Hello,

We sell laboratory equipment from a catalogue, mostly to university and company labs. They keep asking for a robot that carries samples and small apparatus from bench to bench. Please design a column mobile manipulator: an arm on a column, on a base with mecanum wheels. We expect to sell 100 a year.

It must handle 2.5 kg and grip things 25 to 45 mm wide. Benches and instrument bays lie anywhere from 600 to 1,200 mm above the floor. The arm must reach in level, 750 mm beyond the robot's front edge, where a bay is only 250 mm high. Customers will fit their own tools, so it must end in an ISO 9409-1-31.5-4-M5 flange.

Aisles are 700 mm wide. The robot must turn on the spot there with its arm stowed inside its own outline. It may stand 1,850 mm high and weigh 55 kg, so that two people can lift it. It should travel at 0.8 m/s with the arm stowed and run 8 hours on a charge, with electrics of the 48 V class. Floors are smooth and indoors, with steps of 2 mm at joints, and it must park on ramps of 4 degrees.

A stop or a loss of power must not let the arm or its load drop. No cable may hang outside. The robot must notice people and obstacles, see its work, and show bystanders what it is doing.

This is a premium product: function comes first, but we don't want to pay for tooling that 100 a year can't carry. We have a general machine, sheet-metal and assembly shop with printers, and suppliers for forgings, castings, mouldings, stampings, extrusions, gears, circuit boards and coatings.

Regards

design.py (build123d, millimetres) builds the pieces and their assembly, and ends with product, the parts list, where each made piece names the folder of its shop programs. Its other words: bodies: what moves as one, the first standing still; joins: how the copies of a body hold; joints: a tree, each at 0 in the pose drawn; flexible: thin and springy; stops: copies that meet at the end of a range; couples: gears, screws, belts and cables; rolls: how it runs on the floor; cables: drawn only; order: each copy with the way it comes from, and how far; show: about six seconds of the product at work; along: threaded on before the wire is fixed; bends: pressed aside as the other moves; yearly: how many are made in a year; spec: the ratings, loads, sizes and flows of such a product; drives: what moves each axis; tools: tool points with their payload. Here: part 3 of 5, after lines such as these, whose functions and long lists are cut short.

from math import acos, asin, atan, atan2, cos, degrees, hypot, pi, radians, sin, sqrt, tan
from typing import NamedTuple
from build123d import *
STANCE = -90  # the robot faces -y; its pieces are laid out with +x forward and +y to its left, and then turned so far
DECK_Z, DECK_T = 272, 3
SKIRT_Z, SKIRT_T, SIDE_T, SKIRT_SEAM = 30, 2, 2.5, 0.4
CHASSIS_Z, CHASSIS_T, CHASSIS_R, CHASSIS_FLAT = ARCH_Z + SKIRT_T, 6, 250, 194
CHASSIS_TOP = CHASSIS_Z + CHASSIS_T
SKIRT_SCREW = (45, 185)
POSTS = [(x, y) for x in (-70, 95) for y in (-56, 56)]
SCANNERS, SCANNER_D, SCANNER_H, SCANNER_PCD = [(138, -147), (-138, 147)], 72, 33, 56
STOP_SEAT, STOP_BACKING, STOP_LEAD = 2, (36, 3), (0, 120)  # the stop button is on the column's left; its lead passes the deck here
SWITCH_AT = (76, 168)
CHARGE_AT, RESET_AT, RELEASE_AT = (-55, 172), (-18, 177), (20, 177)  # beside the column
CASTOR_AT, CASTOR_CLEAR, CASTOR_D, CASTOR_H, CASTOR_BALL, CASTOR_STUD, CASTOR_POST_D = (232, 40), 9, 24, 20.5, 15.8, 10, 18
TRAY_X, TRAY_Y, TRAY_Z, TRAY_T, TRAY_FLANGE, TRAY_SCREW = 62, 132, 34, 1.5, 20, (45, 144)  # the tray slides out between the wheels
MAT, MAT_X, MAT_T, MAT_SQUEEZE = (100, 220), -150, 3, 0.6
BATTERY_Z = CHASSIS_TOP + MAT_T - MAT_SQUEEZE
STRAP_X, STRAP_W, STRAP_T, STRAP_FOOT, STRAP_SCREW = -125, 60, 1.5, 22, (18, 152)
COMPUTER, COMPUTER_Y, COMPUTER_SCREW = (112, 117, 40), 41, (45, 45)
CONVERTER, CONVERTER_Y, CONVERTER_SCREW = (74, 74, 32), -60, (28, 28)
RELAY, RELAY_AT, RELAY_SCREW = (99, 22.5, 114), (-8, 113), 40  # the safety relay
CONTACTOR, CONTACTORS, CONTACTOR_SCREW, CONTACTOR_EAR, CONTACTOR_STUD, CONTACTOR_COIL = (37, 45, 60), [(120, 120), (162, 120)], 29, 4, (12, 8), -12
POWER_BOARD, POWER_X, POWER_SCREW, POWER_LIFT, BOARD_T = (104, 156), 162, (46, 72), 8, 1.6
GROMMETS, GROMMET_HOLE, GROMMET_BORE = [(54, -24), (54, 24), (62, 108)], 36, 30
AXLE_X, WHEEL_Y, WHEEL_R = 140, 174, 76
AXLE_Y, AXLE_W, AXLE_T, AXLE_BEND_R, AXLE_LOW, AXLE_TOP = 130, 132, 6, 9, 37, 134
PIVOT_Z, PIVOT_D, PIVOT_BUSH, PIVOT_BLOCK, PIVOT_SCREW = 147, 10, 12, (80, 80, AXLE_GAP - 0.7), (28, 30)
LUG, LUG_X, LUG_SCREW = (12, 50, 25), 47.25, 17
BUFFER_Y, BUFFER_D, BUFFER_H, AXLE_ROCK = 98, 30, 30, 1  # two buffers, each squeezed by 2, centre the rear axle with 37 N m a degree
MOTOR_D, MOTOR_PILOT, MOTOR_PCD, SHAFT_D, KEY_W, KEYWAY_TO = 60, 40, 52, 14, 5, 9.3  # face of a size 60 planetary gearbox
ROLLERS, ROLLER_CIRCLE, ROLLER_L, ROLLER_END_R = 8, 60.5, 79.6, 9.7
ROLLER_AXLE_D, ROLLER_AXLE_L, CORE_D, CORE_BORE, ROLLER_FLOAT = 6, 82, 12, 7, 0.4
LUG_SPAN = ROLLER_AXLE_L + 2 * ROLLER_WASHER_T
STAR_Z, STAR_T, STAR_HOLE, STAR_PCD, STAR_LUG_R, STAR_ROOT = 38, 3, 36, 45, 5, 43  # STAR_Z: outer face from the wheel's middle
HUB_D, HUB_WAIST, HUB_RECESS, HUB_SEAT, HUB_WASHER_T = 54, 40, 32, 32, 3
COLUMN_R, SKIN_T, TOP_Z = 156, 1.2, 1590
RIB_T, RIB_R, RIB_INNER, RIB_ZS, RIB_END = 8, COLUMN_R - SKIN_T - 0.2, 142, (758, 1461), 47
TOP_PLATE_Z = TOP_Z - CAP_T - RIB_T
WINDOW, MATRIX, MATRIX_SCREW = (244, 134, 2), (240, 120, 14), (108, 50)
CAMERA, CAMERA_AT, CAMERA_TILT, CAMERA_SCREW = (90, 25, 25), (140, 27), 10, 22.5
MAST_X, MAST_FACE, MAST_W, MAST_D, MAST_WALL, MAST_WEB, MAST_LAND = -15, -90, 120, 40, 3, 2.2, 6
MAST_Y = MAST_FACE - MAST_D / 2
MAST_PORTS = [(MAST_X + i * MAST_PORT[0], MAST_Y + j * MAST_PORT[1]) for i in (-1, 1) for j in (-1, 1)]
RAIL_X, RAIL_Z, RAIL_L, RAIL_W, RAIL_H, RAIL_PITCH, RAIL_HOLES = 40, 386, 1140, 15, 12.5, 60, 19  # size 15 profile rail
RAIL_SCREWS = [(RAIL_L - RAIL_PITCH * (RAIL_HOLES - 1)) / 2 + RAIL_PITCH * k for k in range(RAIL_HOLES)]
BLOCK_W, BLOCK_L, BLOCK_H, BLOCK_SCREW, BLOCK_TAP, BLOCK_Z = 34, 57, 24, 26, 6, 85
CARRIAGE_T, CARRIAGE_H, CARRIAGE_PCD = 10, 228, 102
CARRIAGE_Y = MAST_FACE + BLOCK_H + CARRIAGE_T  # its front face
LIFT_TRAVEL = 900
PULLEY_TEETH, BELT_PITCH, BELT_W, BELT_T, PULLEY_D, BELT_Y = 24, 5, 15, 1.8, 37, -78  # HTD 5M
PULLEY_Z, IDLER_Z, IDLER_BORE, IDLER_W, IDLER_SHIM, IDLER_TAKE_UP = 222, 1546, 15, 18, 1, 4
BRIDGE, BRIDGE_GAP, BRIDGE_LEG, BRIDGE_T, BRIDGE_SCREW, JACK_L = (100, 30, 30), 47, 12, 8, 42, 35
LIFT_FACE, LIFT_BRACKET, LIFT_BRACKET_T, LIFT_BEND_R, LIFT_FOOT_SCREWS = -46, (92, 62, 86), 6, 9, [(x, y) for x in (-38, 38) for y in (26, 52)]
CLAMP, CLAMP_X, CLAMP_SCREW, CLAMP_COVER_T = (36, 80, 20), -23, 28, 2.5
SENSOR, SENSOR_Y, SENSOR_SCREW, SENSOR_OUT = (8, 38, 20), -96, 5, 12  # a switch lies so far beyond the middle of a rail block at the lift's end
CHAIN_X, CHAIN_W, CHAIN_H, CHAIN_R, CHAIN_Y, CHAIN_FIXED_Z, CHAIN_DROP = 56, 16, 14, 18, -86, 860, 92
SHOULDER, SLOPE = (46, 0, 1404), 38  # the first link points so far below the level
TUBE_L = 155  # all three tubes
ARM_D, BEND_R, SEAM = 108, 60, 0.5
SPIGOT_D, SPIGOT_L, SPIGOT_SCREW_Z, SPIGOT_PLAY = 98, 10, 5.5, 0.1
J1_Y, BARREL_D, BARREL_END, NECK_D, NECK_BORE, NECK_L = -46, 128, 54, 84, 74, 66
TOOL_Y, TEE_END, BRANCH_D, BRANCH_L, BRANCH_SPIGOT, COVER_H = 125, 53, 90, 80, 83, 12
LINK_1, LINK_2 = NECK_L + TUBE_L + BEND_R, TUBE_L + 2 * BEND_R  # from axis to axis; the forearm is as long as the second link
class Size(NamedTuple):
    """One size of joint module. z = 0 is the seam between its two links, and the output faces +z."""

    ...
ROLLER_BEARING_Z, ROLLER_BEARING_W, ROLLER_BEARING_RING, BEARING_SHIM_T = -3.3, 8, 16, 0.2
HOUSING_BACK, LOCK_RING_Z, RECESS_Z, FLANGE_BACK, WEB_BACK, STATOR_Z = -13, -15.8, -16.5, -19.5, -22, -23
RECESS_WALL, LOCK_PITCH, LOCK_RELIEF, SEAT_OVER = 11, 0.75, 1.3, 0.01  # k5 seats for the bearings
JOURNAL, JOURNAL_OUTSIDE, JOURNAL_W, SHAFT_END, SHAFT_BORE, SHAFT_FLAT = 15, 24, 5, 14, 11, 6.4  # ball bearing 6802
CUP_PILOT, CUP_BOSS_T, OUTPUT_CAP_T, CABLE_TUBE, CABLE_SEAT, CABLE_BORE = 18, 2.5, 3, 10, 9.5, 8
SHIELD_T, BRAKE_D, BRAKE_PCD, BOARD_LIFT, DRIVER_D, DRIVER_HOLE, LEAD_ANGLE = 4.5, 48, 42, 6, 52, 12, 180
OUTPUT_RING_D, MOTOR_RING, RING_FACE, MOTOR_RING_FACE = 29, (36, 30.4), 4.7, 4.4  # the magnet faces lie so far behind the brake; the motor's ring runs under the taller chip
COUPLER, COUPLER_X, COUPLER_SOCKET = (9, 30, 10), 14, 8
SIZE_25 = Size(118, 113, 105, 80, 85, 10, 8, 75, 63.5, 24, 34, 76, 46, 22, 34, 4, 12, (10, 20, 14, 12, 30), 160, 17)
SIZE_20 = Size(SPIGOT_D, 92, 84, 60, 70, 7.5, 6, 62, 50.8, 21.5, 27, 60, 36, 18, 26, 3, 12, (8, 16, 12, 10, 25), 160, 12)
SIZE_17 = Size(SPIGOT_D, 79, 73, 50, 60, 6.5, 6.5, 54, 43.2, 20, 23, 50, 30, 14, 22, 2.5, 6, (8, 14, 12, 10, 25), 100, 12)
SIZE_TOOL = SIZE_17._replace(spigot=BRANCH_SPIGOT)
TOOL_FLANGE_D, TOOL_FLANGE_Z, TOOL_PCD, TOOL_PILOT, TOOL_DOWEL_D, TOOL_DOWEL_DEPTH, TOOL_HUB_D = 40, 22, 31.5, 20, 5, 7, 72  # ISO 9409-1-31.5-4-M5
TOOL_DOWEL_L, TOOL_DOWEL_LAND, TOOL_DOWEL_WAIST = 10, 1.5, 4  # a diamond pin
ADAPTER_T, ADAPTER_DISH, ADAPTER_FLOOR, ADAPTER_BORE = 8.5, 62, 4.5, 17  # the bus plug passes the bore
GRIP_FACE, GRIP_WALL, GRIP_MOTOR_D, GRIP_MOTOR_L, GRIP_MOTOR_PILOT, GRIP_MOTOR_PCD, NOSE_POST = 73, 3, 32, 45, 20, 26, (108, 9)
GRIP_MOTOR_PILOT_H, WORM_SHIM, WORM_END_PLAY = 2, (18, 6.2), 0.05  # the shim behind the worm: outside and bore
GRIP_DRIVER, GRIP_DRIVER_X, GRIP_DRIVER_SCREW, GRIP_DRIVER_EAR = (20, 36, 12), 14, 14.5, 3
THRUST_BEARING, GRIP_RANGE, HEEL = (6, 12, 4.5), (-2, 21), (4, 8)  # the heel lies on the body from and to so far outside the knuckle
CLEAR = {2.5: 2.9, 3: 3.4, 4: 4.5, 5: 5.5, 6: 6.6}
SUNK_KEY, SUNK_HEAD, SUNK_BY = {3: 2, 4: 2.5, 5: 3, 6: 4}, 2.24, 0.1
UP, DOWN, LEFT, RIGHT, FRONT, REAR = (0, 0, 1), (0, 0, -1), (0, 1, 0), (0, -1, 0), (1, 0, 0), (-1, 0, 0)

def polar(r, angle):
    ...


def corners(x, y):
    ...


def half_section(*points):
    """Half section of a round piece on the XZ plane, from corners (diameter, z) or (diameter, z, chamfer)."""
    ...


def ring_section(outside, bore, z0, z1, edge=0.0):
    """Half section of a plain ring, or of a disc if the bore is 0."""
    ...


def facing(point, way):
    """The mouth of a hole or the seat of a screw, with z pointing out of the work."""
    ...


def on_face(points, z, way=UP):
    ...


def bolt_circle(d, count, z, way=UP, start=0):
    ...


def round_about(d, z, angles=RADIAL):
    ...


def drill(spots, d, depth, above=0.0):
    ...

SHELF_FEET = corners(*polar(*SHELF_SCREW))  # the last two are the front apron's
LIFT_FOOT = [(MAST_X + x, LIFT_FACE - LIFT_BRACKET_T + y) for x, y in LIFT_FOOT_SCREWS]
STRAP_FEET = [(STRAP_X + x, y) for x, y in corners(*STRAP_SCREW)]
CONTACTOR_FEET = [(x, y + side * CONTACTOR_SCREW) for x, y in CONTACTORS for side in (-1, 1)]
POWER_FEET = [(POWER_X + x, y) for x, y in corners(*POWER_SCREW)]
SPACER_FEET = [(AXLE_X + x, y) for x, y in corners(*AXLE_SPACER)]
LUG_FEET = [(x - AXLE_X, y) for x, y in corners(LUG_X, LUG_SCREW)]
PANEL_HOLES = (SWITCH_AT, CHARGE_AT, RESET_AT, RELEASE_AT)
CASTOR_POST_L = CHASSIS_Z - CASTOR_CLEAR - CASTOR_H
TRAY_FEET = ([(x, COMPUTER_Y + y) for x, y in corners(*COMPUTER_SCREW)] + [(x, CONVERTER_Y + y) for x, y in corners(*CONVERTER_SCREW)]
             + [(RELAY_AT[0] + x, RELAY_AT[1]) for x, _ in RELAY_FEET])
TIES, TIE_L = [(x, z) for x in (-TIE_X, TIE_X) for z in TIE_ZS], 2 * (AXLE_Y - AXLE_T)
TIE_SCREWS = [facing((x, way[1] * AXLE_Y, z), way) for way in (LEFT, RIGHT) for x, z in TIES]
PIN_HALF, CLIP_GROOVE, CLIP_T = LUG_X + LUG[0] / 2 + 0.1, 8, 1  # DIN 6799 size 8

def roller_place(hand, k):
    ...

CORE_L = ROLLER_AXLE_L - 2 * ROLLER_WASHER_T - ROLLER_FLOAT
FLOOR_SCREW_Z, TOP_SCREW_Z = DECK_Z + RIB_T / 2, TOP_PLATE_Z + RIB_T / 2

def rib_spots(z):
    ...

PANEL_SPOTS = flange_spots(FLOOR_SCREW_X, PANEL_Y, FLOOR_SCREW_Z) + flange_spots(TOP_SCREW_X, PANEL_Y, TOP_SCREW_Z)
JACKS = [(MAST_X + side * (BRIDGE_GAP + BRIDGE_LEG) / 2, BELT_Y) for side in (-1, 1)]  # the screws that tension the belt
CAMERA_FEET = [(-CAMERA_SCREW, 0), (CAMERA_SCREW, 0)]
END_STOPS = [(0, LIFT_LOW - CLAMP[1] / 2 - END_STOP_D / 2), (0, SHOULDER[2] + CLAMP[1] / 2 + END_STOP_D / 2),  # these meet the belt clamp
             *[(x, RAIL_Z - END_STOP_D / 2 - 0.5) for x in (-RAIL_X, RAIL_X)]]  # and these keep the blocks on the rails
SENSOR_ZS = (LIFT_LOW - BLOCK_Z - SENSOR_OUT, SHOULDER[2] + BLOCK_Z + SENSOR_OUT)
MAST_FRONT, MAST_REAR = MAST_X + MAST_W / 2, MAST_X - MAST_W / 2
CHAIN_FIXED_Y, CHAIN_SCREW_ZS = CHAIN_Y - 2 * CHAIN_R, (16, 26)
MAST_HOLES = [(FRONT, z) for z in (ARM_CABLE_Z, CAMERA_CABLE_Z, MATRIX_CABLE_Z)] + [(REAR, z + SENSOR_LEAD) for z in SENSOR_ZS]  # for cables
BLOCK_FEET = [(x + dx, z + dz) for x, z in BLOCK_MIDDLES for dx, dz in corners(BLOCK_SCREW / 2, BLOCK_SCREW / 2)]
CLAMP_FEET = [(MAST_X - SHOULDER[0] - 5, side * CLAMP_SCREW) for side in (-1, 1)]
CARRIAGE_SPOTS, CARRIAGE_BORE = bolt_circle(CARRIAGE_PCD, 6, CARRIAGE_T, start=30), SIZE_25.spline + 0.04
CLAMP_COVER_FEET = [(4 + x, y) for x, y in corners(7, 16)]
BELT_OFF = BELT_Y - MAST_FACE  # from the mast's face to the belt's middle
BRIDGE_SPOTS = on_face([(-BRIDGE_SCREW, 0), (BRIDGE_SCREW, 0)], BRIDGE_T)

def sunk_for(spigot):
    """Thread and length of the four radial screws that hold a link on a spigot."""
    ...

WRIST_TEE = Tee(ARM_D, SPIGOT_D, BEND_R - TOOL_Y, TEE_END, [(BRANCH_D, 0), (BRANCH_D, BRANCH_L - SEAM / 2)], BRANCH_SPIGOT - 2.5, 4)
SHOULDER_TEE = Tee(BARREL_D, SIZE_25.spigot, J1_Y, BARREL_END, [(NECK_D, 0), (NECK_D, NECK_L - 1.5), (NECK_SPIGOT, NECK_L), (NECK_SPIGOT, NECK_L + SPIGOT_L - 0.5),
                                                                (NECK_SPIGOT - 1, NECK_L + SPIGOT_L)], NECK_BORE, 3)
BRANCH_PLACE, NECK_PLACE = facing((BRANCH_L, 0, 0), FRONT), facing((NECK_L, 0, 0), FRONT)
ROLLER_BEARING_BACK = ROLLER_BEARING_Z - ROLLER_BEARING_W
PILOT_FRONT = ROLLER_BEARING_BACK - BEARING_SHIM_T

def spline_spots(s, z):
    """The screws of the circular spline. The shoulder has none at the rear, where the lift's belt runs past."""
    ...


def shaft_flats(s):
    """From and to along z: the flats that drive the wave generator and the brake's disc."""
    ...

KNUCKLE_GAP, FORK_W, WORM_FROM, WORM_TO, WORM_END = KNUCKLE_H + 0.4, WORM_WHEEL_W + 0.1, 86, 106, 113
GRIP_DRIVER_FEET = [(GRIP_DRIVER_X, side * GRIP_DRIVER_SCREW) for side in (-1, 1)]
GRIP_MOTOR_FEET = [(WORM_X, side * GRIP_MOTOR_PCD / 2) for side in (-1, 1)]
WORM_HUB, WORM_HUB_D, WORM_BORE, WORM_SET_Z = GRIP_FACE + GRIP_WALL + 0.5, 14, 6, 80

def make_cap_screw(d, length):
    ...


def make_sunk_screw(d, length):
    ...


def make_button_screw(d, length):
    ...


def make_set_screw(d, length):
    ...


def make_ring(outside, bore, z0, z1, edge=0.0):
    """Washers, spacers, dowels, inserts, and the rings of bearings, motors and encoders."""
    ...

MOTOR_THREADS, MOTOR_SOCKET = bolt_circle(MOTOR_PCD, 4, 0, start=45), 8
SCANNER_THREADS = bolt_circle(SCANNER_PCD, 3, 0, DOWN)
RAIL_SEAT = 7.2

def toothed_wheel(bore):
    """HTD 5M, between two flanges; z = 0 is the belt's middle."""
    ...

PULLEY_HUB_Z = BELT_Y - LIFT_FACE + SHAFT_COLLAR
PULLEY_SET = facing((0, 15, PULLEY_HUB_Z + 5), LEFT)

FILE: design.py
def make_lift_pulley():
    with BuildPart() as pulley:
        add(toothed_wheel(SHAFT_D))
        revolve(ring_section(30, SHAFT_D, PULLEY_HUB_Z, -BELT_W / 2 - 1), Axis.Z)
        Box(KEYWAY_TO, KEY_W, 60, align=(Align.MIN, Align.CENTER, Align.CENTER), mode=Mode.SUBTRACT)
        drill([PULLEY_SET], 4, 9)
    return pulley.part


def make_idler():
    with BuildPart() as idler:
        add(toothed_wheel(18.2))
    return idler.part


def make_belt():
    """An open length whose ends meet in the clamp. It is drawn as a closed loop without teeth."""
    with BuildPart() as belt:
        with BuildSketch():
            SlotCenterToCenter(IDLER_Z - PULLEY_Z, PULLEY_D + 2 * BELT_T, rotation=90)
            SlotCenterToCenter(IDLER_Z - PULLEY_Z, PULLEY_D, rotation=90, mode=Mode.SUBTRACT)
        extrude(amount=BELT_W / 2, both=True)
    return belt.part


SENSOR_SPOTS = [facing((-SENSOR[0], MAST_Y - SENSOR_Y, side * SENSOR_SCREW), REAR) for side in (-1, 1)]


def make_limit_switch():
    with BuildPart() as switch:
        Box(*SENSOR, align=(Align.MAX, Align.CENTER, Align.CENTER))
        drill(SENSOR_SPOTS, CLEAR[3], SENSOR[0])
    return switch.part


CHAIN_LOOP_Z, CHAIN_TOP = CHAIN_FIXED_Z - 26, SHOULDER[2] - CHAIN_DROP
MOVING_END_SPOTS = [facing((CHAIN_X, MAST_FACE + BLOCK_H - 4, CHAIN_TOP + z), RIGHT) for z in CHAIN_SCREW_ZS]
FIXED_END_SPOTS = [facing((MAST_FRONT + 4, MAST_Y, CHAIN_FIXED_Z + z), FRONT) for z in CHAIN_SCREW_ZS]


def make_energy_chain():
    """With its bracket on the mast. It is drawn in one, as it hangs with the lift at the top."""
    def band(thickness):
        with BuildSketch(Plane.YZ.offset(CHAIN_X)) as u:
            for half, mode in ((CHAIN_R + thickness / 2, Mode.ADD), (CHAIN_R - thickness / 2, Mode.SUBTRACT)):
                with Locations((CHAIN_Y - CHAIN_R, CHAIN_LOOP_Z - half)):
                    SlotOverall(TOP_Z, 2 * half, rotation=90, align=(Align.MIN, Align.CENTER), mode=mode)
            with Locations((CHAIN_Y - CHAIN_R, CHAIN_FIXED_Z + 10)):
                Rectangle(4 * CHAIN_R, 2 * TOP_Z, align=(Align.MAX, Align.MIN), mode=Mode.SUBTRACT)
            with Locations((CHAIN_Y, CHAIN_TOP)):
                Rectangle(4 * CHAIN_R, 2 * TOP_Z, align=(Align.CENTER, Align.MIN), mode=Mode.SUBTRACT)
        return u.sketch

    with BuildPart() as chain:
        extrude(band(CHAIN_H), CHAIN_W / 2, both=True)
        with Locations((MAST_FRONT, MAST_Y - 3, CHAIN_FIXED_Z)):
            Box(4, 18, CHAIN_SCREW_ZS[1] + 5, align=(Align.MIN, Align.CENTER, Align.MIN))
        extrude(band(CHAIN_H - 4), CHAIN_W / 2 - 3, both=True, mode=Mode.SUBTRACT)
        with Locations(*[(CHAIN_X, CHAIN_Y, z) for z in range(CHAIN_LOOP_Z + 10, CHAIN_TOP - 10, 20)]):
            Box(CHAIN_W - 6, CHAIN_H, 10, mode=Mode.SUBTRACT)
        drill(FIXED_END_SPOTS, CLEAR[3], 4)
    return chain.part


def make_chain_bracket():
    """Takes the chain's last link along with the carriage."""
    with BuildPart() as bracket:
        with Locations((CHAIN_X, MAST_FACE + BLOCK_H, CHAIN_TOP - 14)):
            Box(CHAIN_W, 4, CHAIN_SCREW_ZS[1] + 19, align=(Align.CENTER, Align.MAX, Align.MIN))
            Box(CHAIN_W, MAST_FACE + BLOCK_H - CHAIN_Y - CHAIN_H / 2 - 0.05, 14, align=(Align.CENTER, Align.MAX, Align.MIN))
        drill(MOVING_END_SPOTS, CLEAR[3], 4)
    return bracket.part


MATRIX_THREADS = on_face(corners(*MATRIX_SCREW), 0, DOWN)
CAMERA_THREADS = on_face(CAMERA_FEET, 0, DOWN)


def make_matrix():
    with BuildPart() as matrix:
        Box(*MATRIX, align=(Align.CENTER, Align.CENTER, Align.MIN))
        with Locations((-40, 0, 0)):
            Box(24, 9, 12)
        drill(MATRIX_THREADS, 3, 7)
    return matrix.part


def make_camera():
    with BuildPart() as camera:
        with BuildSketch():
            SlotOverall(*CAMERA[:2])
        extrude(amount=CAMERA[2])
        with BuildSketch(Plane.XY.offset(CAMERA[2])):
            SlotOverall(CAMERA[0] - 5, CAMERA[1] - 5)
        extrude(amount=-0.5, mode=Mode.SUBTRACT)
        drill(on_face([(x, 0) for x in (-32, -12, 18, 33)], CAMERA[2]), 9, 2)  # two imagers, the projector and the colour lens
        drill(CAMERA_THREADS, 3, 5)
    return camera.part


def make_bearing_ring(bore, outside, z, width, inner):
    """One ring of a rolling bearing; the row of balls or rollers is drawn with the inner ring."""
    middle, centre, row = (bore + outside) / 2, z + width / 2, (outside - bore) / 4
    seat, land, tip = (bore, middle - 1, middle + 0.9 + row) if inner else (outside, middle + 1, middle + 1 + row)
    half = (tip - land) / 2
    with BuildPart() as ring:
        revolve(half_section((seat, z, 0.3), (land, z), (land, centre - half), (tip, centre), (land, centre + half), (land, z + width), (seat, z + width, 0.3)), Axis.Z)
    return ring.part


def make_thrust_washer(turning):
    """One half of the worm's thrust ball bearing; the balls are drawn with the half that turns."""
    bore, outside, height = THRUST_BEARING
    with BuildPart() as washer:
        if turning:
            revolve(half_section((bore, 0), (outside - 0.2, 0, 0.2), (outside - 0.2, 1.3), (outside - 1, 1.3), (outside - 1, height - 1.35), (bore + 1, height - 1.35), (bore + 1, 1.3), (bore, 1.3)), Axis.Z)
        else:
            revolve(ring_section(outside, bore + 0.2, height - 1.3, height, 0.2), Axis.Z)
    return washer.part


def make_roller_ring(s, inner):
    return make_bearing_ring(s.bore, s.bore + ROLLER_BEARING_RING, ROLLER_BEARING_BACK, ROLLER_BEARING_W, inner)


def make_worm_shim():
    """Lies on the gearbox's pilot and keeps the worm's backward push off the motor's shaft. Chosen for each gripper from the measured depth, so that the worm has its end play."""
    return make_ring(*WORM_SHIM, GRIP_FACE + GRIP_MOTOR_PILOT_H, WORM_HUB - WORM_END_PLAY)


def shim_sizes(s):
    """Outside and bore of the shim behind the bearing's outer ring."""
    return s.bore + ROLLER_BEARING_RING - 0.2, s.bore + RECESS_WALL


def make_bearing_shim(s):
    """Chosen for each joint from the measured depth, so that the outer ring is nipped by 0.02 to 0.04 when the motor housing's flange seats."""
    return make_ring(*shim_sizes(s), PILOT_FRONT, ROLLER_BEARING_BACK)


def make_output_seal(s):
    """As it is sold: rim and lip together are squeezed by an eighth of its section."""
    outside, bore = s.bore + ROLLER_BEARING_RING - 3.8, s.bore + 6.6
    with BuildPart() as seal:
        revolve(half_section((outside, -0.6), (outside, -3), (outside - 2, -3), (outside - 2, -1.6), (bore, -2.6), (bore, -2), (outside - 2.6, -0.6)), Axis.Z)
    return seal.part


def make_circular_spline(s):
    with BuildPart() as spline:
        revolve(half_section((s.teeth + 0.1, s.spline_z), (s.spline - 0.02, s.spline_z, 0.3), (s.spline - 0.02, s.spline_front, 0.3), (s.teeth + 3, s.spline_front),
                             (s.teeth + 3, s.spline_front - 1), (s.teeth + 0.1, s.spline_front - 1)), Axis.Z)
        drill(bolt_circle(s.spline_pcd, s.screws, s.spline_front), CLEAR[s.screw], s.spline_t)
    return spline.part


def make_flexspline(s):
    z, front = s.nose_z, s.spline_front - 1.2
    with BuildPart() as cup:
        revolve(half_section((CUP_PILOT, z), (s.nose, z), (s.nose, z + 0.4), (s.teeth - 0.4, z + 0.4, 0.5), (s.teeth - 0.4, s.spline_z - 1), (s.teeth, s.spline_z), (s.teeth, front),
                             (s.teeth - 1.6, front), (s.teeth - 1.6, z + 1.1), (s.nose - 1, z + 1.1), (s.nose - 1, z + CUP_BOSS_T), (CUP_PILOT, z + CUP_BOSS_T)), Axis.Z)
        drill(bolt_circle(s.cup_pcd, s.screws, z + CUP_BOSS_T), CLEAR[s.screw], CUP_BOSS_T)
    return cup.part


def make_keyed_disc(outside, z0, z1, race=False):
    """A disc with a flat in its bore, for the rotor shaft's ends: wave generator, brake disc or the encoder ring's hub."""
    with BuildPart() as disc:
        with BuildSketch(Plane.XY.offset(z0)):
            Circle(outside / 2)
            with BuildSketch(mode=Mode.SUBTRACT):
                Circle(SHAFT_END / 2)
                with Locations((SHAFT_FLAT + 0.02, 0)):
                    Rectangle(2, SHAFT_END, align=(Align.MIN, Align.CENTER), mode=Mode.SUBTRACT)
        extrude(amount=z1 - z0)
        if race:
            revolve(ring_section(outside - 3, outside - 9, z1 - 1, z1), Axis.Z, mode=Mode.SUBTRACT)
    return disc.part


def make_motor_ring():
    """A steel cup, whose rim carries the magnet round the output's ring; z = 0 is the brake's back."""
    hub = make_keyed_disc(MOTOR_RING[0], -2.5, -0.5)
    with BuildPart() as ring:
        add(hub)
        revolve(ring_section(*MOTOR_RING, -MOTOR_RING_FACE, -2.5), Axis.Z)
    return ring.part


def make_coupler():
    """Two sockets side by side, joined pole to pole."""
    with BuildPart() as coupler:
        Box(*COUPLER, align=(Align.CENTER, Align.CENTER, Align.MIN))
        with Locations((0, 0, COUPLER[2])):
            Box(COUPLER[0], 2, COUPLER[2], mode=Mode.SUBTRACT)
    return coupler.part


def make_stator(s):
    """Laminations, with a potted winding head behind them."""
    head, z0, z1 = s.stator - 5, s.stator_back, STATOR_Z
    with BuildPart() as stator:
        revolve(half_section((s.stator_bore, z1), (s.stator - 0.05, z1, 0.3), (s.stator - 0.05, z0 + 3), (head, z0 + 3), (head, z0, 1), (s.stator_bore, z0, 1)), Axis.Z)
    return stator.part


def make_brake(length):
    """Spring-applied; z = 0 is its face on the end shield. A channel lets the motor's leads by."""
    with BuildPart() as brake:
        revolve(half_section((16, 0), (BRAKE_D, 0, 0.3), (BRAKE_D, -length, 0.3), (16, -length), (16, -4.05), (34, -4.05), (34, -1.95), (16, -1.95)), Axis.Z)
        drill(bolt_circle(BRAKE_PCD, 3, 0), CLEAR[2.5], length)
        with BuildSketch():
            with PolarLocations(BRAKE_PCD / 2 + 2, 1, LEAD_ANGLE):
                SlotOverall(11, 5)
        extrude(amount=-length, mode=Mode.SUBTRACT)
    return brake.part


def make_tool_dowel():
    """A diamond pin. Its shank is pressed into the adapter with the head's two lands across the radius, so that it sets the angle and leaves the centring to the pilot."""
    head, head_l = TOOL_DOWEL_D - 0.01, TOOL_DOWEL_L - ADAPTER_FLOOR
    half = [(TOOL_DOWEL_D / 2, TOOL_DOWEL_LAND / 2), (0, TOOL_DOWEL_WAIST / 2), (-TOOL_DOWEL_D / 2, TOOL_DOWEL_LAND / 2)]
    with BuildPart() as pin:
        revolve(half_section((0, 0), (head, 0, 0.5), (head, head_l), (TOOL_DOWEL_D, head_l), (TOOL_DOWEL_D, TOOL_DOWEL_L, 0.5), (0, TOOL_DOWEL_L)), Axis.Z)
        with BuildSketch():
            Circle(TOOL_DOWEL_D)
            Polygon(*half, *[(-x, -y) for x, y in half], align=None, mode=Mode.SUBTRACT)
        extrude(amount=head_l, mode=Mode.SUBTRACT)
    return pin.part


GRIP_MOTOR_THREADS = on_face([(0, y) for _, y in GRIP_MOTOR_FEET], 0)


def make_grip_motor():
    """A two-stage gearbox, and a flat motor behind it."""
    pilot, gearbox = GRIP_MOTOR_PILOT - 0.05, 17 - GRIP_MOTOR_L
    with BuildPart() as motor:
        revolve(half_section((6.1, GRIP_MOTOR_PILOT_H), (pilot, GRIP_MOTOR_PILOT_H, 0.3), (pilot, 0), (GRIP_MOTOR_D, 0, 0.5), (GRIP_MOTOR_D, gearbox), (GRIP_MOTOR_D - 0.4, gearbox),
                             (GRIP_MOTOR_D - 0.4, -GRIP_MOTOR_L, 1), (0, -GRIP_MOTOR_L), (0, -8.1), (6.1, -8.1)), Axis.Z)
        drill(GRIP_MOTOR_THREADS, 3, 6)
    return motor.part


def make_grip_driver():
    """Hangs from the floor of the gripper's body, z = 0."""
    width, length, height = GRIP_DRIVER
    with BuildPart() as driver:
        Box(width, length, GRIP_DRIVER_EAR, align=(Align.CENTER, Align.CENTER, Align.MAX))
        Box(width, length - 14, height, align=(Align.CENTER, Align.CENTER, Align.MAX))
        drill(on_face([(0, y) for _, y in GRIP_DRIVER_FEET], 0), CLEAR[3], GRIP_DRIVER_EAR)
    return driver.part


def make_grip_shaft():
    with BuildPart() as shaft:
        revolve(ring_section(5.98, 0, -8, WORM_FROM - 2.5 - GRIP_FACE, 0.3), Axis.Z)
        with Locations((0, 2.5, 4)):
            Box(6, 2, 20, align=(Align.CENTER, Align.MIN, Align.MIN), mode=Mode.SUBTRACT)
    return shaft.part


def make_magnet_ring(s):
    return make_ring(s.stator_bore - 1, s.drum, s.stator_back + 3, STATOR_Z - 3, 0.3)


def make_wave_generator(s):
    return make_keyed_disc(s.teeth - 1.7, *shaft_flats(s)[0], race=True)


# ======== Where the copies stand, the body that each moves with, and the steps that put them there
places, bodies, joins, joints, couples, drives, screw_kinds = {}, {"base": []}, [], [], [], [], {}
SCREWS = {"Cap screw": ("ISO4762", make_cap_screw), "Countersunk screw": ("ISO10642", make_sunk_screw), "Button screw": ("ISO7380", make_button_screw), "Set screw": ("ISO4026", make_set_screw)}
HERE, OVER = Location(), Rot(180, 0, 0)


def put(piece, place, body="base"):
    """Records one copy, and gives its name."""
    places.setdefault(piece, []).append(Rot(0, 0, STANCE) * place)
    name = f"{piece}-{len(places[piece])}"
    bodies.setdefault(body, []).append(name)
    return name


def stood(vector):
    """A point or a way of the layout, as the robot stands."""
    return [round(v, 5) + 0 for v in Vector(vector).rotate(Axis.Z, STANCE)]


def spot_in(place, point=(0, 0, 0)):
    return [round(v, 3) for v in (place * Pos(*point)).position]


def way_in(place, way=UP):
    return [round(v, 5) for v in (place * Pos(*way)).position - place.position]


def first(*names):
    return {"put": list(names)}


def step(names, way, travel):
    return {"put": [names] if isinstance(names, str) else names, "from": stood(way), "travel": travel}


def screws(kind, d, length, spots, place=HERE, body="base"):
    """Puts a screw on each spot; those that go in the same way share a step. All threads in metal get medium threadlocker, the lock rings' too."""
    piece, steps = f"{kind} M{d}x{length}", {}
    screw_kinds[piece] = (kind, d, length)
    for spot in spots:
        seat = place * spot * Pos(0, 0, -SUNK_BY if kind == "Countersunk screw" else 0)
        steps.setdefault(tuple(way_in(seat)), []).append(put(piece, seat, body))
    return [step(names, way, length + 4) for way, names in steps.items()]


def group(name, steps, way, travel):
    """Built aside, then put on as one."""
    return [{"group": name, "steps": steps}, step("@" + name, way, travel)]


def hinge(name, on, moves, place, **more):
    joints.append({"name": name, "type": "hinge", "on": on, "moves": moves, "at": stood(spot_in(place)), "axis": stood(way_in(place)), **more})


def drive(joint, by, rated, peak, speed, brake=True):
    drives.append({"joint": joint, "by": by, "rated": rated, "peak": peak, "speed": speed, "brake": brake})


# ---- Wheels and axles
WHEELS = {"front left": (1, 1), "front right": (1, -1), "rear left": (-1, 1), "rear right": (-1, -1)}
WHEEL_PHASE = 180 / ROLLERS
tyres = {}


def wheel_place(name):
    ahead, side = WHEELS[name]
    return Location(Plane((ahead * AXLE_X, side * WHEEL_Y, WHEEL_R), x_dir=UP, z_dir=(0, side, 0))) * Rot(0, 0, WHEEL_PHASE)


def motor_place(name):
    ahead, side = WHEELS[name]
    return Location(Plane((ahead * AXLE_X, side * (AXLE_Y - AXLE_T), WHEEL_R), x_dir=(-ahead, 0, 0), z_dir=(0, side, 0)))


def wheel_drive(name, axle):
    place, wheel = motor_place(name), f"{name} wheel"
    unit = [put("Wheel motor", place, axle), put("Wheel motor shaft", wheel_place(name) * Pos(0, 0, AXLE_Y - AXLE_T - WHEEL_Y), wheel)]
    hinge(wheel, axle, wheel, facing(wheel_place(name).position, LEFT))
    drive(wheel, unit, 5, 15, 750)
    way_out = {"put": unit, "path": [stood(way_in(place, (0, 0, -4))), [0, 0, -80]]}
    return [way_out, *screws("Countersunk screw", 5, 14, MOTOR_THREADS, place * Pos(0, 0, AXLE_T), axle)]

def wheel(name):
    ahead, side = WHEELS[name]
    place, hand, body = wheel_place(name), ahead * side, f"{name} wheel"
    steps, tyres[body] = [first(put("Wheel hub", place, body))], []
    for plate in (place, place * OVER):
        steps += [step(put("Wheel plate left" if hand > 0 else "Wheel plate right", plate, body), way_in(plate), 25)]
        steps += screws("Countersunk screw", 3, 8, bolt_circle(STAR_PCD, 4, STAR_Z, start=45), plate, body)
    for k in range(ROLLERS):
        at, roller = place * roller_place(hand, k), f"{name} roller {k + 1}"
        tread, core, ends = put("Roller", at, roller), put("Roller core", at, roller), (at, at * OVER)
        bushes = [put("Roller bush", end * Pos(0, 0, CORE_L / 2), roller) for end in ends]
        washers = [put("Roller washer", end * Pos(0, 0, ROLLER_AXLE_L / 2), body) for end in ends]
        tyres[body].append(tread)
        joins.extend([[tread, core, "overmould"], *[[bush, core, "press"] for bush in bushes]])
        hinge(roller, body, roller, at)
        parts = [first(core), step(tread, way_in(at), 90), *[step(bush, way_in(end), 10) for bush, end in zip(bushes, ends)], step(put("Roller axle", at, body), way_in(at), 90),
                 *[step(washer, way_in(end), 5) for washer, end in zip(washers, ends)]]
        steps += group(roller, parts, way_in(at, FRONT), 40)
        steps += screws("Button screw", 4, 10, [end * Pos(0, 0, LUG_SPAN / 2 + STAR_T) for end in (HERE, OVER)], at, body)
    seat = place * Pos(0, 0, HUB_SEAT - STAR_Z)
    return [*group(body, steps, way_in(place), 90), step(put("Hub washer", seat, body), way_in(place), 50), *screws("Cap screw", 5, 14, [Pos(0, 0, HUB_WASHER_T)], seat, body)]


def axle_ties(at, body):
    return [*[step(put("Axle tie", at * facing((x, -TIE_L / 2, z), LEFT), body), FRONT if x > 0 else REAR, 20) for x, z in TIES], *screws("Button screw", 4, 12, TIE_SCREWS, at, body)]


def axles():
    front = [first(put("Front axle", Pos(AXLE_X, 0, 0))), *wheel_drive("front left", "base"), *wheel_drive("front right", "base"), *axle_ties(Pos(AXLE_X, 0, 0), "base")]
    steps = [step([put("Axle spacer", Pos(x, y, AXLE_TOP)) for x, y in SPACER_FEET], DOWN, 30), *group("front axle", front, DOWN, 110)]
    steps += screws("Cap screw", 6, 40, on_face(SPACER_FEET, CHASSIS_TOP))
    steps += [step([put("Pivot lug", Pos(x - AXLE_X, 0, CHASSIS_Z)) for x in (-LUG_X, LUG_X)], DOWN, 30), *screws("Countersunk screw", 5, 16, on_face(LUG_FEET, CHASSIS_TOP))]
    at, body, pivot = Pos(-AXLE_X, 0, 0), "rear axle", facing((-AXLE_X, 0, PIVOT_Z), FRONT)
    hinge("rear axle", "base", body, pivot, range=[-AXLE_ROCK, AXLE_ROCK], holds_by=["Axle buffer-1", "Chassis plate-1"])  # an uneven floor swings it against its buffers
    block = put("Pivot block", at * Pos(0, 0, AXLE_TOP), body)
    rear = [first(put("Rear axle", at, body)), step(block, UP, 30), *screws("Cap screw", 6, 16, on_face(corners(*PIVOT_SCREW), AXLE_TOP - AXLE_T, DOWN), at, body)]
    for end in (pivot, pivot * OVER):
        bush = put("Pivot bush", end * Pos(0, 0, PIVOT_BLOCK[0] / 2), body)
        joins.append([bush, block, "press"])
        rear.append(step(bush, way_in(end), 20))
    rear += [step([put("Axle buffer", at * Pos(0, y, AXLE_TOP), body) for y in (-BUFFER_Y, BUFFER_Y)], UP, 10), *wheel_drive("rear left", body), *wheel_drive("rear right", body), *axle_ties(at, body)]
    steps += [*group("rear axle", rear, DOWN, 130), step(put("Pivot pin", pivot), REAR, 125)]
    return steps + [step([put("Pivot clip", Location(Plane((x - AXLE_X, 0, PIVOT_Z), x_dir=UP, z_dir=FRONT))) for x in (PIN_HALF + 0.05, -PIN_HALF - CLIP_T - 0.05)], DOWN, 12)]


# ---- Base
POWER_Z = CHASSIS_TOP + POWER_LIFT


def electrics():
    tray = [first(put("Tray", HERE)), step([put("Computer", Pos(0, COMPUTER_Y, TRAY_Z + TRAY_T)), put("Converter", Pos(0, CONVERTER_Y, TRAY_Z + TRAY_T)),
                                            put("Safety relay", Pos(*RELAY_AT, TRAY_Z + TRAY_T))], UP, 130)]
    tray += screws("Button screw", 4, 8, on_face(TRAY_FEET, TRAY_Z, DOWN))
    joins.append(["Battery mat-1", "Chassis plate-1", "glue"])  # self-adhesive
    return [step([put("Grommet", Pos(x, y, CHASSIS_Z)) for x, y in GROMMETS], UP, 12),
            *group("tray", tray, DOWN, 140), *screws("Button screw", 4, 8, on_face(corners(*TRAY_SCREW), CHASSIS_Z - TRAY_T, DOWN)),
            step(put("Battery mat", Pos(MAT_X, 0, CHASSIS_TOP)), UP, 110), step(put("Battery", Pos(0, 0, BATTERY_Z)), REAR, 180), step(put("Battery strap", Pos(STRAP_X, 0, CHASSIS_TOP)), UP, 100),
            *screws("Button screw", 5, 8, on_face(STRAP_FEET, CHASSIS_TOP + STRAP_T)),
            step([put("Board spacer M3", Pos(x, y, CHASSIS_TOP)) for x, y in POWER_FEET], UP, 20), step(put("Power board", Pos(POWER_X, 0, POWER_Z)), UP, 100),
            *screws("Cap screw", 3, 16, on_face(POWER_FEET, POWER_Z + BOARD_T)),
            step([put("Contactor", Pos(x, y, CHASSIS_TOP)) for x, y in CONTACTORS], UP, 20), *screws("Cap screw", 4, 10, on_face(CONTACTOR_FEET, CHASSIS_TOP + CONTACTOR_EAR))]


def castors():
    feet = corners(*CASTOR_AT)
    steps = [step([put("Castor post", Pos(x, y, CHASSIS_Z - CASTOR_POST_L)) for x, y in feet], DOWN, 20), *screws("Countersunk screw", 6, 16, on_face(feet, CHASSIS_TOP))]
    for k, (x, y) in enumerate(feet, 1):
        ball, centre = f"castor ball {k}", (x, y, CASTOR_CLEAR + CASTOR_BALL / 2)
        joints.append({"name": ball, "type": "ball", "on": "base", "moves": ball, "at": stood(centre), "axis": list(UP), "slack": True})
        steps.append(step([put("Castor", Pos(x, y, CHASSIS_Z - CASTOR_POST_L)), put("Castor ball", Pos(centre), ball)], DOWN, 14))
    return steps


def deck():
    steps, under = [first(put("Deck", Pos(0, 0, DECK_Z - DECK_T)))], DECK_Z - DECK_T
    grommet = put("Mast grommet", Pos(*STOP_LEAD, DECK_Z))
    joins.append([grommet, "Deck-1", "press"])
    steps += [step([put("Scanner", Pos(x, y, DECK_Z)) for x, y in SCANNERS], UP, 15), step(grommet, UP, 8)]
    steps += screws("Cap screw", 3, 8, [Pos(x, y, under) * spot for x, y in SCANNERS for spot in SCANNER_THREADS])
    devices = {"Power switch": SWITCH_AT, "Charge socket": CHARGE_AT, "Reset button": RESET_AT, "Release button": RELEASE_AT}
    steps += [step([put(piece, Pos(*at, DECK_Z)) for piece, at in devices.items()], UP, 50),
              step([put("Panel nut", Pos(x, y, under)) for x, y in PANEL_HOLES], DOWN, 45)]
    return [*group("deck", steps, UP, 1380), step(put("Floor plate", Pos(0, 0, DECK_Z)), UP, 1320), *screws("Countersunk screw", 5, 20, on_face(POSTS, DECK_Z + RIB_T)),
            *screws("Cap screw", 4, 16, rib_spots(FLOOR_SCREW_Z))]


def skirt():
    """It goes on once all is plugged and tested, and each of its four pieces comes off by itself."""
    steps = []
    for name, at in (("front apron", HERE), ("rear apron", Rot(0, 0, 180))):
        apron, shelf = put("Apron", at), put("Apron shelf", at * Pos(0, 0, CHASSIS_Z - SKIRT_T))
        joins.append([apron, shelf, "weld"])  # TIG stitches, from inside
        steps += group(name, [first(apron), step(shelf, UP, 110)], way_in(at, FRONT), 130)
    return [*steps, step(put("Side panel", HERE), LEFT, 30), step(put("Side panel", Rot(0, 0, 180)), RIGHT, 30),
            *screws("Button screw", 4, 8, on_face(SHELF_FEET, CHASSIS_Z - SKIRT_T, DOWN) + on_face(corners(*SKIRT_SCREW), CHASSIS_Z - SIDE_T, DOWN))]


def frame():
    return [first(put("Chassis plate", Pos(0, 0, CHASSIS_Z))), step([put("Post", Pos(x, y, CHASSIS_TOP)) for x, y in POSTS], UP, 20),
            *screws("Cap screw", 5, 16, on_face(POSTS, CHASSIS_Z, DOWN)),
            step(put("Mast", Pos(MAST_X, MAST_Y, CHASSIS_TOP)), UP, 110), *screws("Cap screw", 6, 25, on_face(MAST_PORTS, CHASSIS_Z, DOWN))]


# ---- Lift
LIFT_MOTOR_PLACE = Location(Plane((MAST_X, LIFT_FACE, PULLEY_Z), x_dir=FRONT, z_dir=RIGHT))
CARRIAGE_PLACE = Location(Plane((SHOULDER[0], CARRIAGE_Y, SHOULDER[2]), x_dir=FRONT, z_dir=RIGHT))


def on_mast(x, z):
    """On the mast's face; y points up the mast."""
    return Location(Plane((MAST_X + x, MAST_FACE, z), x_dir=REAR, z_dir=LEFT))


def lift_drive():
    at, body = LIFT_MOTOR_PLACE, "lift pulley"
    pulley = at * Pos(0, 0, LIFT_FACE - BELT_Y)
    unit = [put("Lift motor", at), put("Lift motor shaft", at, body)]
    hinge("lift pulley", "base", body, pulley)
    drive("lift", unit, 300, 700, 200)
    steps = [first(put("Lift bracket", Pos(MAST_X, LIFT_FACE - LIFT_BRACKET_T, CHASSIS_TOP))), step(unit, LEFT, 70),
             *screws("Cap screw", 5, 14, MOTOR_THREADS, at * Pos(0, 0, LIFT_BRACKET_T)),
             step(put("Lift pulley", pulley, body), RIGHT, 35), *screws("Set screw", 4, 8, [PULLEY_SET], pulley, body)]
    return [*group("lift drive", steps, UP, 110), *screws("Button screw", 5, 12, on_face(LIFT_FOOT, CHASSIS_TOP + LIFT_BRACKET_T))]


def guides():
    steps = [step([put("Rail", on_mast(x, RAIL_Z)) for x in (-RAIL_X, RAIL_X)], LEFT, 20),
             *screws("Cap screw", 4, 14, [on_mast(x, RAIL_Z + z) * Pos(0, 0, RAIL_SEAT) for x in (-RAIL_X, RAIL_X) for z in RAIL_SCREWS]),
             step([put("Rail block", on_mast(x, SHOULDER[2] + z), "carriage") for x, z in corners(RAIL_X, BLOCK_Z)], UP, 290),
             step([put("End stop", on_mast(x, z)) for x, z in END_STOPS], LEFT, 10)]
    bridge, clamp = on_mast(0, IDLER_Z), CARRIAGE_PLACE * Pos(CLAMP_X - SHOULDER[0], 0, CARRIAGE_T)
    idler = bridge * Pos(0, 0, BELT_OFF)
    hinge("idler", "base", "idler", idler)
    axle = [first(put("Idler axle", bridge)), step([put("Idler", idler, "idler"), put("Idler inner ring", idler)], LEFT, 30), step(put("Idler shim", idler * Pos(0, 0, IDLER_W / 2)), LEFT, 12)]
    tensioner = [first(put("Idler bridge", bridge)), *group("idler", axle, RIGHT, 35), step(put("Hub washer", bridge * Pos(0, 0, BRIDGE[2])), LEFT, 5),
                 *screws("Cap screw", 5, 14, [Pos(0, 0, BRIDGE[2] + HUB_WASHER_T)], bridge)]
    steps += [*group("tensioner", tensioner, LEFT, 35), *screws("Cap screw", 6, 14, BRIDGE_SPOTS, bridge)]
    closed = [first(put("Belt clamp", clamp, "carriage")), step(put("Belt clamp cover", clamp * Pos(0, 0, CLAMP[2]), "carriage"), RIGHT, 10),
              *screws("Countersunk screw", 3, 8, on_face(CLAMP_COVER_FEET, CLAMP[2] + CLAMP_COVER_T), clamp, "carriage")]
    # The belt is threaded, and its ends are shut in the clamp while that is still loose and turned toward the fitter
    steps += [*group("belt clamp", closed, LEFT, 30), {"put": [put("Lift belt", on_mast(0, (PULLEY_Z + IDLER_Z) / 2) * Pos(0, 0, BELT_OFF))], "in_place": "threaded"}]
    joints.append({"name": "lift", "type": "slide", "on": "base", "moves": "carriage", "at": stood(SHOULDER), "axis": list(UP), "range": [-LIFT_TRAVEL, 0],
                   "after": {"upper pitch": -90, "wrist pitch": 90}})  # the forearm must clear the base
    # The pulley drives the carriage, through the belt in its clamp; here it follows, in degrees per mm
    couples.append({"follows": "lift pulley", "drive": "lift", "ratio": -360 / (PULLEY_TEETH * BELT_PITCH), "between": ["Lift pulley-1", "Belt clamp-1"], "belt": "Lift belt-1"})
    couples.append({"follows": "idler", "drive": "lift pulley", "between": ["Idler-1", "Lift pulley-1"], "belt": "Lift belt-1"})
    return steps


def rib(z):
    return [step(put("Rib", Pos(0, 0, z - RIB_T / 2)), UP, TOP_Z - z), *screws("Cap screw", 4, 16, rib_spots(z))]


def mast_fittings():
    switches = [Pos(MAST_REAR, SENSOR_Y, z) for z in SENSOR_ZS]
    grommets = [put("Mast grommet", facing((MAST_X + way[0] * MAST_W / 2, MAST_Y, z), way)) for way, z in MAST_HOLES]
    joins.extend([grommet, "Mast-1", "press"] for grommet in grommets)
    return [step([put("Limit switch", at) for at in switches], REAR, 12), *screws("Cap screw", 3, 12, [at * spot for at in switches for spot in SENSOR_SPOTS]),
            *[step(grommet, way, 8) for grommet, (way, _) in zip(grommets, MAST_HOLES)],
            step(put("Energy chain", HERE), FRONT, 110), *screws("Cap screw", 3, 8, FIXED_END_SPOTS),
            step(put("Top plate", Pos(0, 0, TOP_PLATE_Z)), UP, 20), *screws("Countersunk screw", 6, 25, on_face(MAST_PORTS, TOP_PLATE_Z + RIB_T)),
            *screws("Countersunk screw", 5, JACK_L, on_face(JACKS, TOP_PLATE_Z + RIB_T)),
            step(put("Front panel", HERE), FRONT, 200), *screws("Button screw", 3, 8, PANEL_SPOTS)]


# ---- Arm. In each link's frame x runs along the link, and y is the robot's left.
UPPER = Pos(SHOULDER) * Rot(0, SLOPE, 0)
MIDDLE = UPPER * Pos(LINK_1, 2 * BEND_R, 0) * Rot(0, 90 - SLOPE, 0)
FORE = MIDDLE * Pos(LINK_2, -2 * BEND_R, 0)
WRIST = FORE * Pos(LINK_2, TOOL_Y, 0) * Rot(0, -90, 0)
TOOL = WRIST * Location(Plane((BRANCH_L, 0, 0), x_dir=UP, z_dir=FRONT))


class Module(NamedTuple):
    size: Size
    place: Location  # of the housing
    turned: float  # how far the output stands turned against the housing
    housing: str  # the bodies on its two sides
    output: str
    reversed: bool  # the housing rides on the further link
    axis: tuple  # of the joint, in the module's frame
    range: tuple
    rated: float
    peak: float
    speed: float

    output_place = property(lambda m: m.place * Rot(0, 0, m.turned))


def across(link, x, y, way):
    """A module's place across the end of a link; its plugs are turned toward the link's middle."""
    return link * Location(Plane((x, y, 0), x_dir=REAR if x else FRONT, z_dir=way))


MODULES = {
    "shoulder pitch": Module(SIZE_25, across(UPPER, 0, J1_Y, RIGHT), SLOPE, "upper link", "carriage", True, DOWN, (-60 - SLOPE, 90 - SLOPE), 100, 160, 60),
    "shoulder roll": Module(SIZE_20, UPPER * facing((NECK_L + TUBE_L, 0, 0), FRONT), 0, "upper link", "upper bend", False, UP, (-170, 170), 60, 110, 60),
    "upper pitch": Module(SIZE_20, across(MIDDLE, 0, -BEND_R, RIGHT), 90 - SLOPE, "middle link", "upper bend", True, DOWN, (-210 + SLOPE, 30 + SLOPE), 60, 110, 90),
    "elbow": Module(SIZE_20, across(MIDDLE, LINK_2, -BEND_R, RIGHT), 0, "middle link", "elbow bend", False, DOWN, (-150, 150), 60, 110, 90),
    "forearm roll": Module(SIZE_17, FORE * facing((BEND_R, 0, 0), REAR), 0, "forearm", "elbow bend", True, DOWN, (-170, 170), 14, 28, 120),
    "wrist pitch": Module(SIZE_17, across(FORE, LINK_2, BEND_R, LEFT), 0, "forearm", "wrist", False, UP, (-30, 210), 14, 28, 120),
    "tool roll": Module(SIZE_TOOL, TOOL, 0, "wrist", "hand", False, UP, (-175, 175), 14, 28, 120),
}


COUPLED = [name for name, m in MODULES.items() if m.size in (SIZE_20, SIZE_17)]  # these have the bus's coupler on their output
spigots = {}  # of each module: the pieces that its two links slide over


def module(name):
    """The steps that build one joint module, from the motor housing out."""
    m = MODULES[name]
    s, at, out, rotor = m.size, m.place, m.output_place, name + " rotor"
    n, last = {SIZE_25: "25", SIZE_20: "20"}.get(s, "17"), s is SIZE_TOOL
    front, back = way_in(at), way_in(at, DOWN)

    def fixed(piece, z=0):
        return put(piece, at * Pos(0, 0, z), m.housing)

    def spinning(piece, z=0):
        return put(piece, at * Pos(0, 0, z), rotor)

    def turning(piece, z=0):
        return put(piece, out * Pos(0, 0, z), m.output)

    housing, stator, shield, cup = fixed(f"Motor housing {n}"), fixed(f"Stator {n}"), fixed(f"End shield {n}"), fixed(f"Flexspline {n}")
    shaft, magnets, generator = spinning(f"Rotor shaft {n}"), spinning(f"Magnet ring {n}"), spinning(f"Wave generator {n}")
    bearings = [[spinning("Rotor bearing inner ring", z), fixed("Rotor bearing outer ring", z)] for z in (WEB_BACK, s.rear_bearing)]
    ring, seal = fixed("Tool bearing housing" if last else f"Bearing housing {n}"), fixed(f"Output seal {n}")
    spline, cap, tube = turning(f"Circular spline {n}"), turning("Tool flange" if last else f"Output cap {n}"), turning(f"Cable tube {n}")
    motor_ring, output_ring = spinning("Motor encoder ring", s.brake_back), turning("Output encoder ring", s.brake_back - RING_FACE)
    flange, tube_bush, felt = turning("Tool hub" if last else f"Output flange {n}"), spinning("Tube bush", shaft_flats(s)[1][0]), turning("Felt ring", s.spline_front - 0.8)
    spigots[name] = ring, flange
    races, brake = [turning(f"Output bearing {n} inner ring"), fixed(f"Output bearing {n} outer ring")], "Double brake" if s is SIZE_25 else "Brake"
    bush = put("Lead bush", at * Pos(*polar(s.lead_r, LEAD_ANGLE), s.shield_back), m.housing)
    joins.extend([[races[1], ring, "glue"], [bush, shield, "press"], [stator, housing, "glue"], [magnets, shaft, "glue"], [generator, shaft, "glue"], [motor_ring, shaft, "glue"], [tube, cap, "glue"], [output_ring, tube, "glue"],
                  [seal, ring, "press"], [bearings[1][1], shield, "glue"], [tube_bush, shaft, "press"], [felt, cap, "glue"], *[[inner, shaft, "press"] for inner, _ in bearings]])

    on, moves = (m.output, m.housing) if m.reversed else (m.housing, m.output)
    # The shoulder swings up only with the lift lowered, and down into the column only with the arm straight; the controller keeps every link off the column
    hinge(name, on, moves, at * facing((0, 0, 0), m.axis), range=list(m.range), **({"after": {"lift": -300}} if s is SIZE_25 else {}))
    hinge(rotor, m.housing, rotor, at)
    sense = m.axis[2] * (-1 if m.reversed else 1)
    couples.append({"follows": rotor, "drive": name, "ratio": sense * (s.ratio + 1), "between": [generator, spline], "unit": True})
    drive(name, [stator, magnets], m.rated, m.peak, m.speed)

    rotor_steps = [first(shaft), step(tube_bush, back, 10), step(magnets, back, 50), step(bearings[0], front, 45), step(bearings[1], back, 30)]
    output_steps = [first(ring), step(seal, back, 16), step(races, back, 14), step(flange, front, 20), step(turning(f"Lock ring {n}"), back, 8), step(fixed(f"Bearing shim {n}"), back, 8)]
    cap_steps = [first(cap), step(felt, back, 5), step(tube, back, 12)]
    if name in COUPLED:
        coupler = put("Bus coupler", out * Pos(COUPLER_X, 0, s.spline_front + OUTPUT_CAP_T), m.output)
        joins.append([coupler, cap, "glue"])  # self-adhesive
        cap_steps.append(step(coupler, front, 10))
    return [first(housing), step(stator, back, 30), step(fixed("Wave washer", WEB_BACK + JOURNAL_W), back, 40), *group(rotor, rotor_steps, back, 75), step(shield, back, 30), step(bush, back, 10),
            *screws("Cap screw", s.screw, s.lengths[3], bolt_circle(s.barrel_pcd, 4, s.shield_back, DOWN, 30), at, m.housing),
            step(cup, front, 28), *screws("Cap screw", s.screw, s.lengths[0], bolt_circle(s.cup_pcd, s.screws, s.nose_z + CUP_BOSS_T), at, m.housing), step(generator, front, 14),
            *group(name + " output", output_steps, front, 38), *screws("Cap screw", s.screw, s.lengths[2], bolt_circle(s.flange_pcd, s.screws, FLANGE_BACK, DOWN), at, m.housing),
            step(spline, front, 14), *group(name + " cap", cap_steps, front, 100),
            *screws("Cap screw", s.screw, s.lengths[1], spline_spots(s, s.spline_front + OUTPUT_CAP_T), out, m.output),
            step([fixed(brake, s.shield_back), spinning(brake + " disc", s.shield_back)], back, 30), step(motor_ring, back, 12), step(output_ring, back, 10),
            step([put("Board spacer M2.5", at * spot, m.housing) for spot in bolt_circle(BRAKE_PCD, 3, s.board_z)], back, 12),
            step(put("Driver board", at * Pos(0, 0, s.board_z) * OVER, m.housing), back, 10),
            *screws("Cap screw", 2.5, s.lengths[4], bolt_circle(BRAKE_PCD, 3, s.board_z - BOARD_T, DOWN), at, m.housing)]


def spigot_screws(place, outside, spigot, z, body):
    return screws("Countersunk screw", *sunk_for(spigot), round_about(outside, z), place, body)


def bond(spigot, link):
    """Each seam that carries load is filled with a medium retaining compound, so that it has no play; warmed, it parts again."""
    joins.append([spigot, link, "glue"])


def module_into_link(name, link, outside):
    m, steps = MODULES[name], module(name)
    bond(spigots[name][0], link)
    return [*group(name, steps, way_in(m.place), 90), *spigot_screws(m.place, outside, m.size.spigot, -SPIGOT_SCREW_Z, m.housing)]


def output_screws(name, link):
    """These hold the link on the module's output; on the upper pitch joint they stand turned with it."""
    m = MODULES[name]
    bond(spigots[name][1], link)
    return spigot_screws(m.output_place, ARM_D, SPIGOT_D, SPIGOT_SCREW_Z, m.output)


def bend_on_tube(seam, tube, bend, body):
    """A link ring in the tube's end, and a bend over it; the seam's z points out of the tube."""
    ring = put("Link ring", seam, body)
    bond(ring, tube)
    bond(ring, bend)
    return [step(ring, way_in(seam), 15), *spigot_screws(seam, ARM_D, SPIGOT_D, -SPIGOT_SCREW_Z, body),
            step(bend, way_in(seam), 15), *spigot_screws(seam, ARM_D, SPIGOT_D, SPIGOT_SCREW_Z, body)]


def cover(piece, place, outside, spigot, body):
    return [step(put(piece, place, body), way_in(place), 15), *spigot_screws(place, outside, spigot, -SPIGOT_SCREW_Z, body)]


def shoulder():
    body, at = "upper link", CARRIAGE_PLACE
    neck = UPPER * NECK_PLACE
    tee, tube = put("Shoulder", UPPER, body), put("Link tube", neck, body)
    bond(tee, tube)
    carriage = [first(put("Carriage plate", at, "carriage")), step(put("Chain bracket", HERE, "carriage"), RIGHT, 15), *screws("Cap screw", 3, 10, MOVING_END_SPOTS, HERE, "carriage")]
    steps = [first(tee), *module_into_link("shoulder pitch", tee, BARREL_D), *cover("Shoulder cover", UPPER * SHOULDER_TEE.ends[1], BARREL_D, SIZE_25.spigot, body),
             step(tube, way_in(neck), 15), *spigot_screws(neck, ARM_D, SPIGOT_D, SPIGOT_SCREW_Z, body), *module_into_link("shoulder roll", tube, ARM_D),
             *group("carriage", carriage, RIGHT, 22), *screws("Countersunk screw", 5, 16, CARRIAGE_SPOTS, at, "carriage")]
    return [*group("shoulder", steps, LEFT, 260), *screws("Countersunk screw", 4, 14, on_face(BLOCK_FEET, 0, DOWN), at, "carriage"),
            *screws("Countersunk screw", 5, 20, on_face(CLAMP_FEET, 0, DOWN), at, "carriage")]


def arm():
    def along(link, x, way=FRONT):
        return link * facing((x, 0, 0), way)

    upper_bend = put("Bend", UPPER * Pos(LINK_1, 0, 0), "upper bend")
    steps, body = [step(upper_bend, way_in(UPPER, FRONT), 30), *output_screws("shoulder roll", upper_bend)], "middle link"
    tube, near, far = put("Link tube", along(MIDDLE, BEND_R), body), put("Bend", MIDDLE * Rot(0, 0, 180), body), put("Bend", MIDDLE * Pos(LINK_2, 0, 0) * OVER, body)
    middle = [first(tube), *bend_on_tube(along(MIDDLE, BEND_R, REAR), tube, near, body), *bend_on_tube(along(MIDDLE, BEND_R + TUBE_L), tube, far, body),
              *module_into_link("upper pitch", near, ARM_D), *module_into_link("elbow", far, ARM_D)]
    elbow_bend = put("Bend", FORE * Rot(0, 180, 0), "elbow bend")
    steps += [*group(body, middle, LEFT, 40), *output_screws("upper pitch", upper_bend), step(elbow_bend, RIGHT, 30), *output_screws("elbow", elbow_bend)]
    body = "forearm"
    tube, far = put("Link tube", along(FORE, BEND_R), body), put("Bend", FORE * Pos(LINK_2, 0, 0), body)
    fore = [first(tube), *bend_on_tube(along(FORE, BEND_R + TUBE_L), tube, far, body), *module_into_link("forearm roll", tube, ARM_D), *module_into_link("wrist pitch", far, ARM_D)]
    steps += [*group(body, fore, DOWN, 40), *output_screws("forearm roll", elbow_bend)]
    tee = put("Wrist tee", WRIST, "wrist")
    steps += [*group("wrist", [first(tee), *module_into_link("tool roll", tee, BRANCH_D)], LEFT, 40), *output_screws("wrist pitch", tee)]
    return steps + cover("Wrist cover", WRIST * WRIST_TEE.ends[1], ARM_D, SPIGOT_D, "wrist")  # the last lead is plugged through this opening
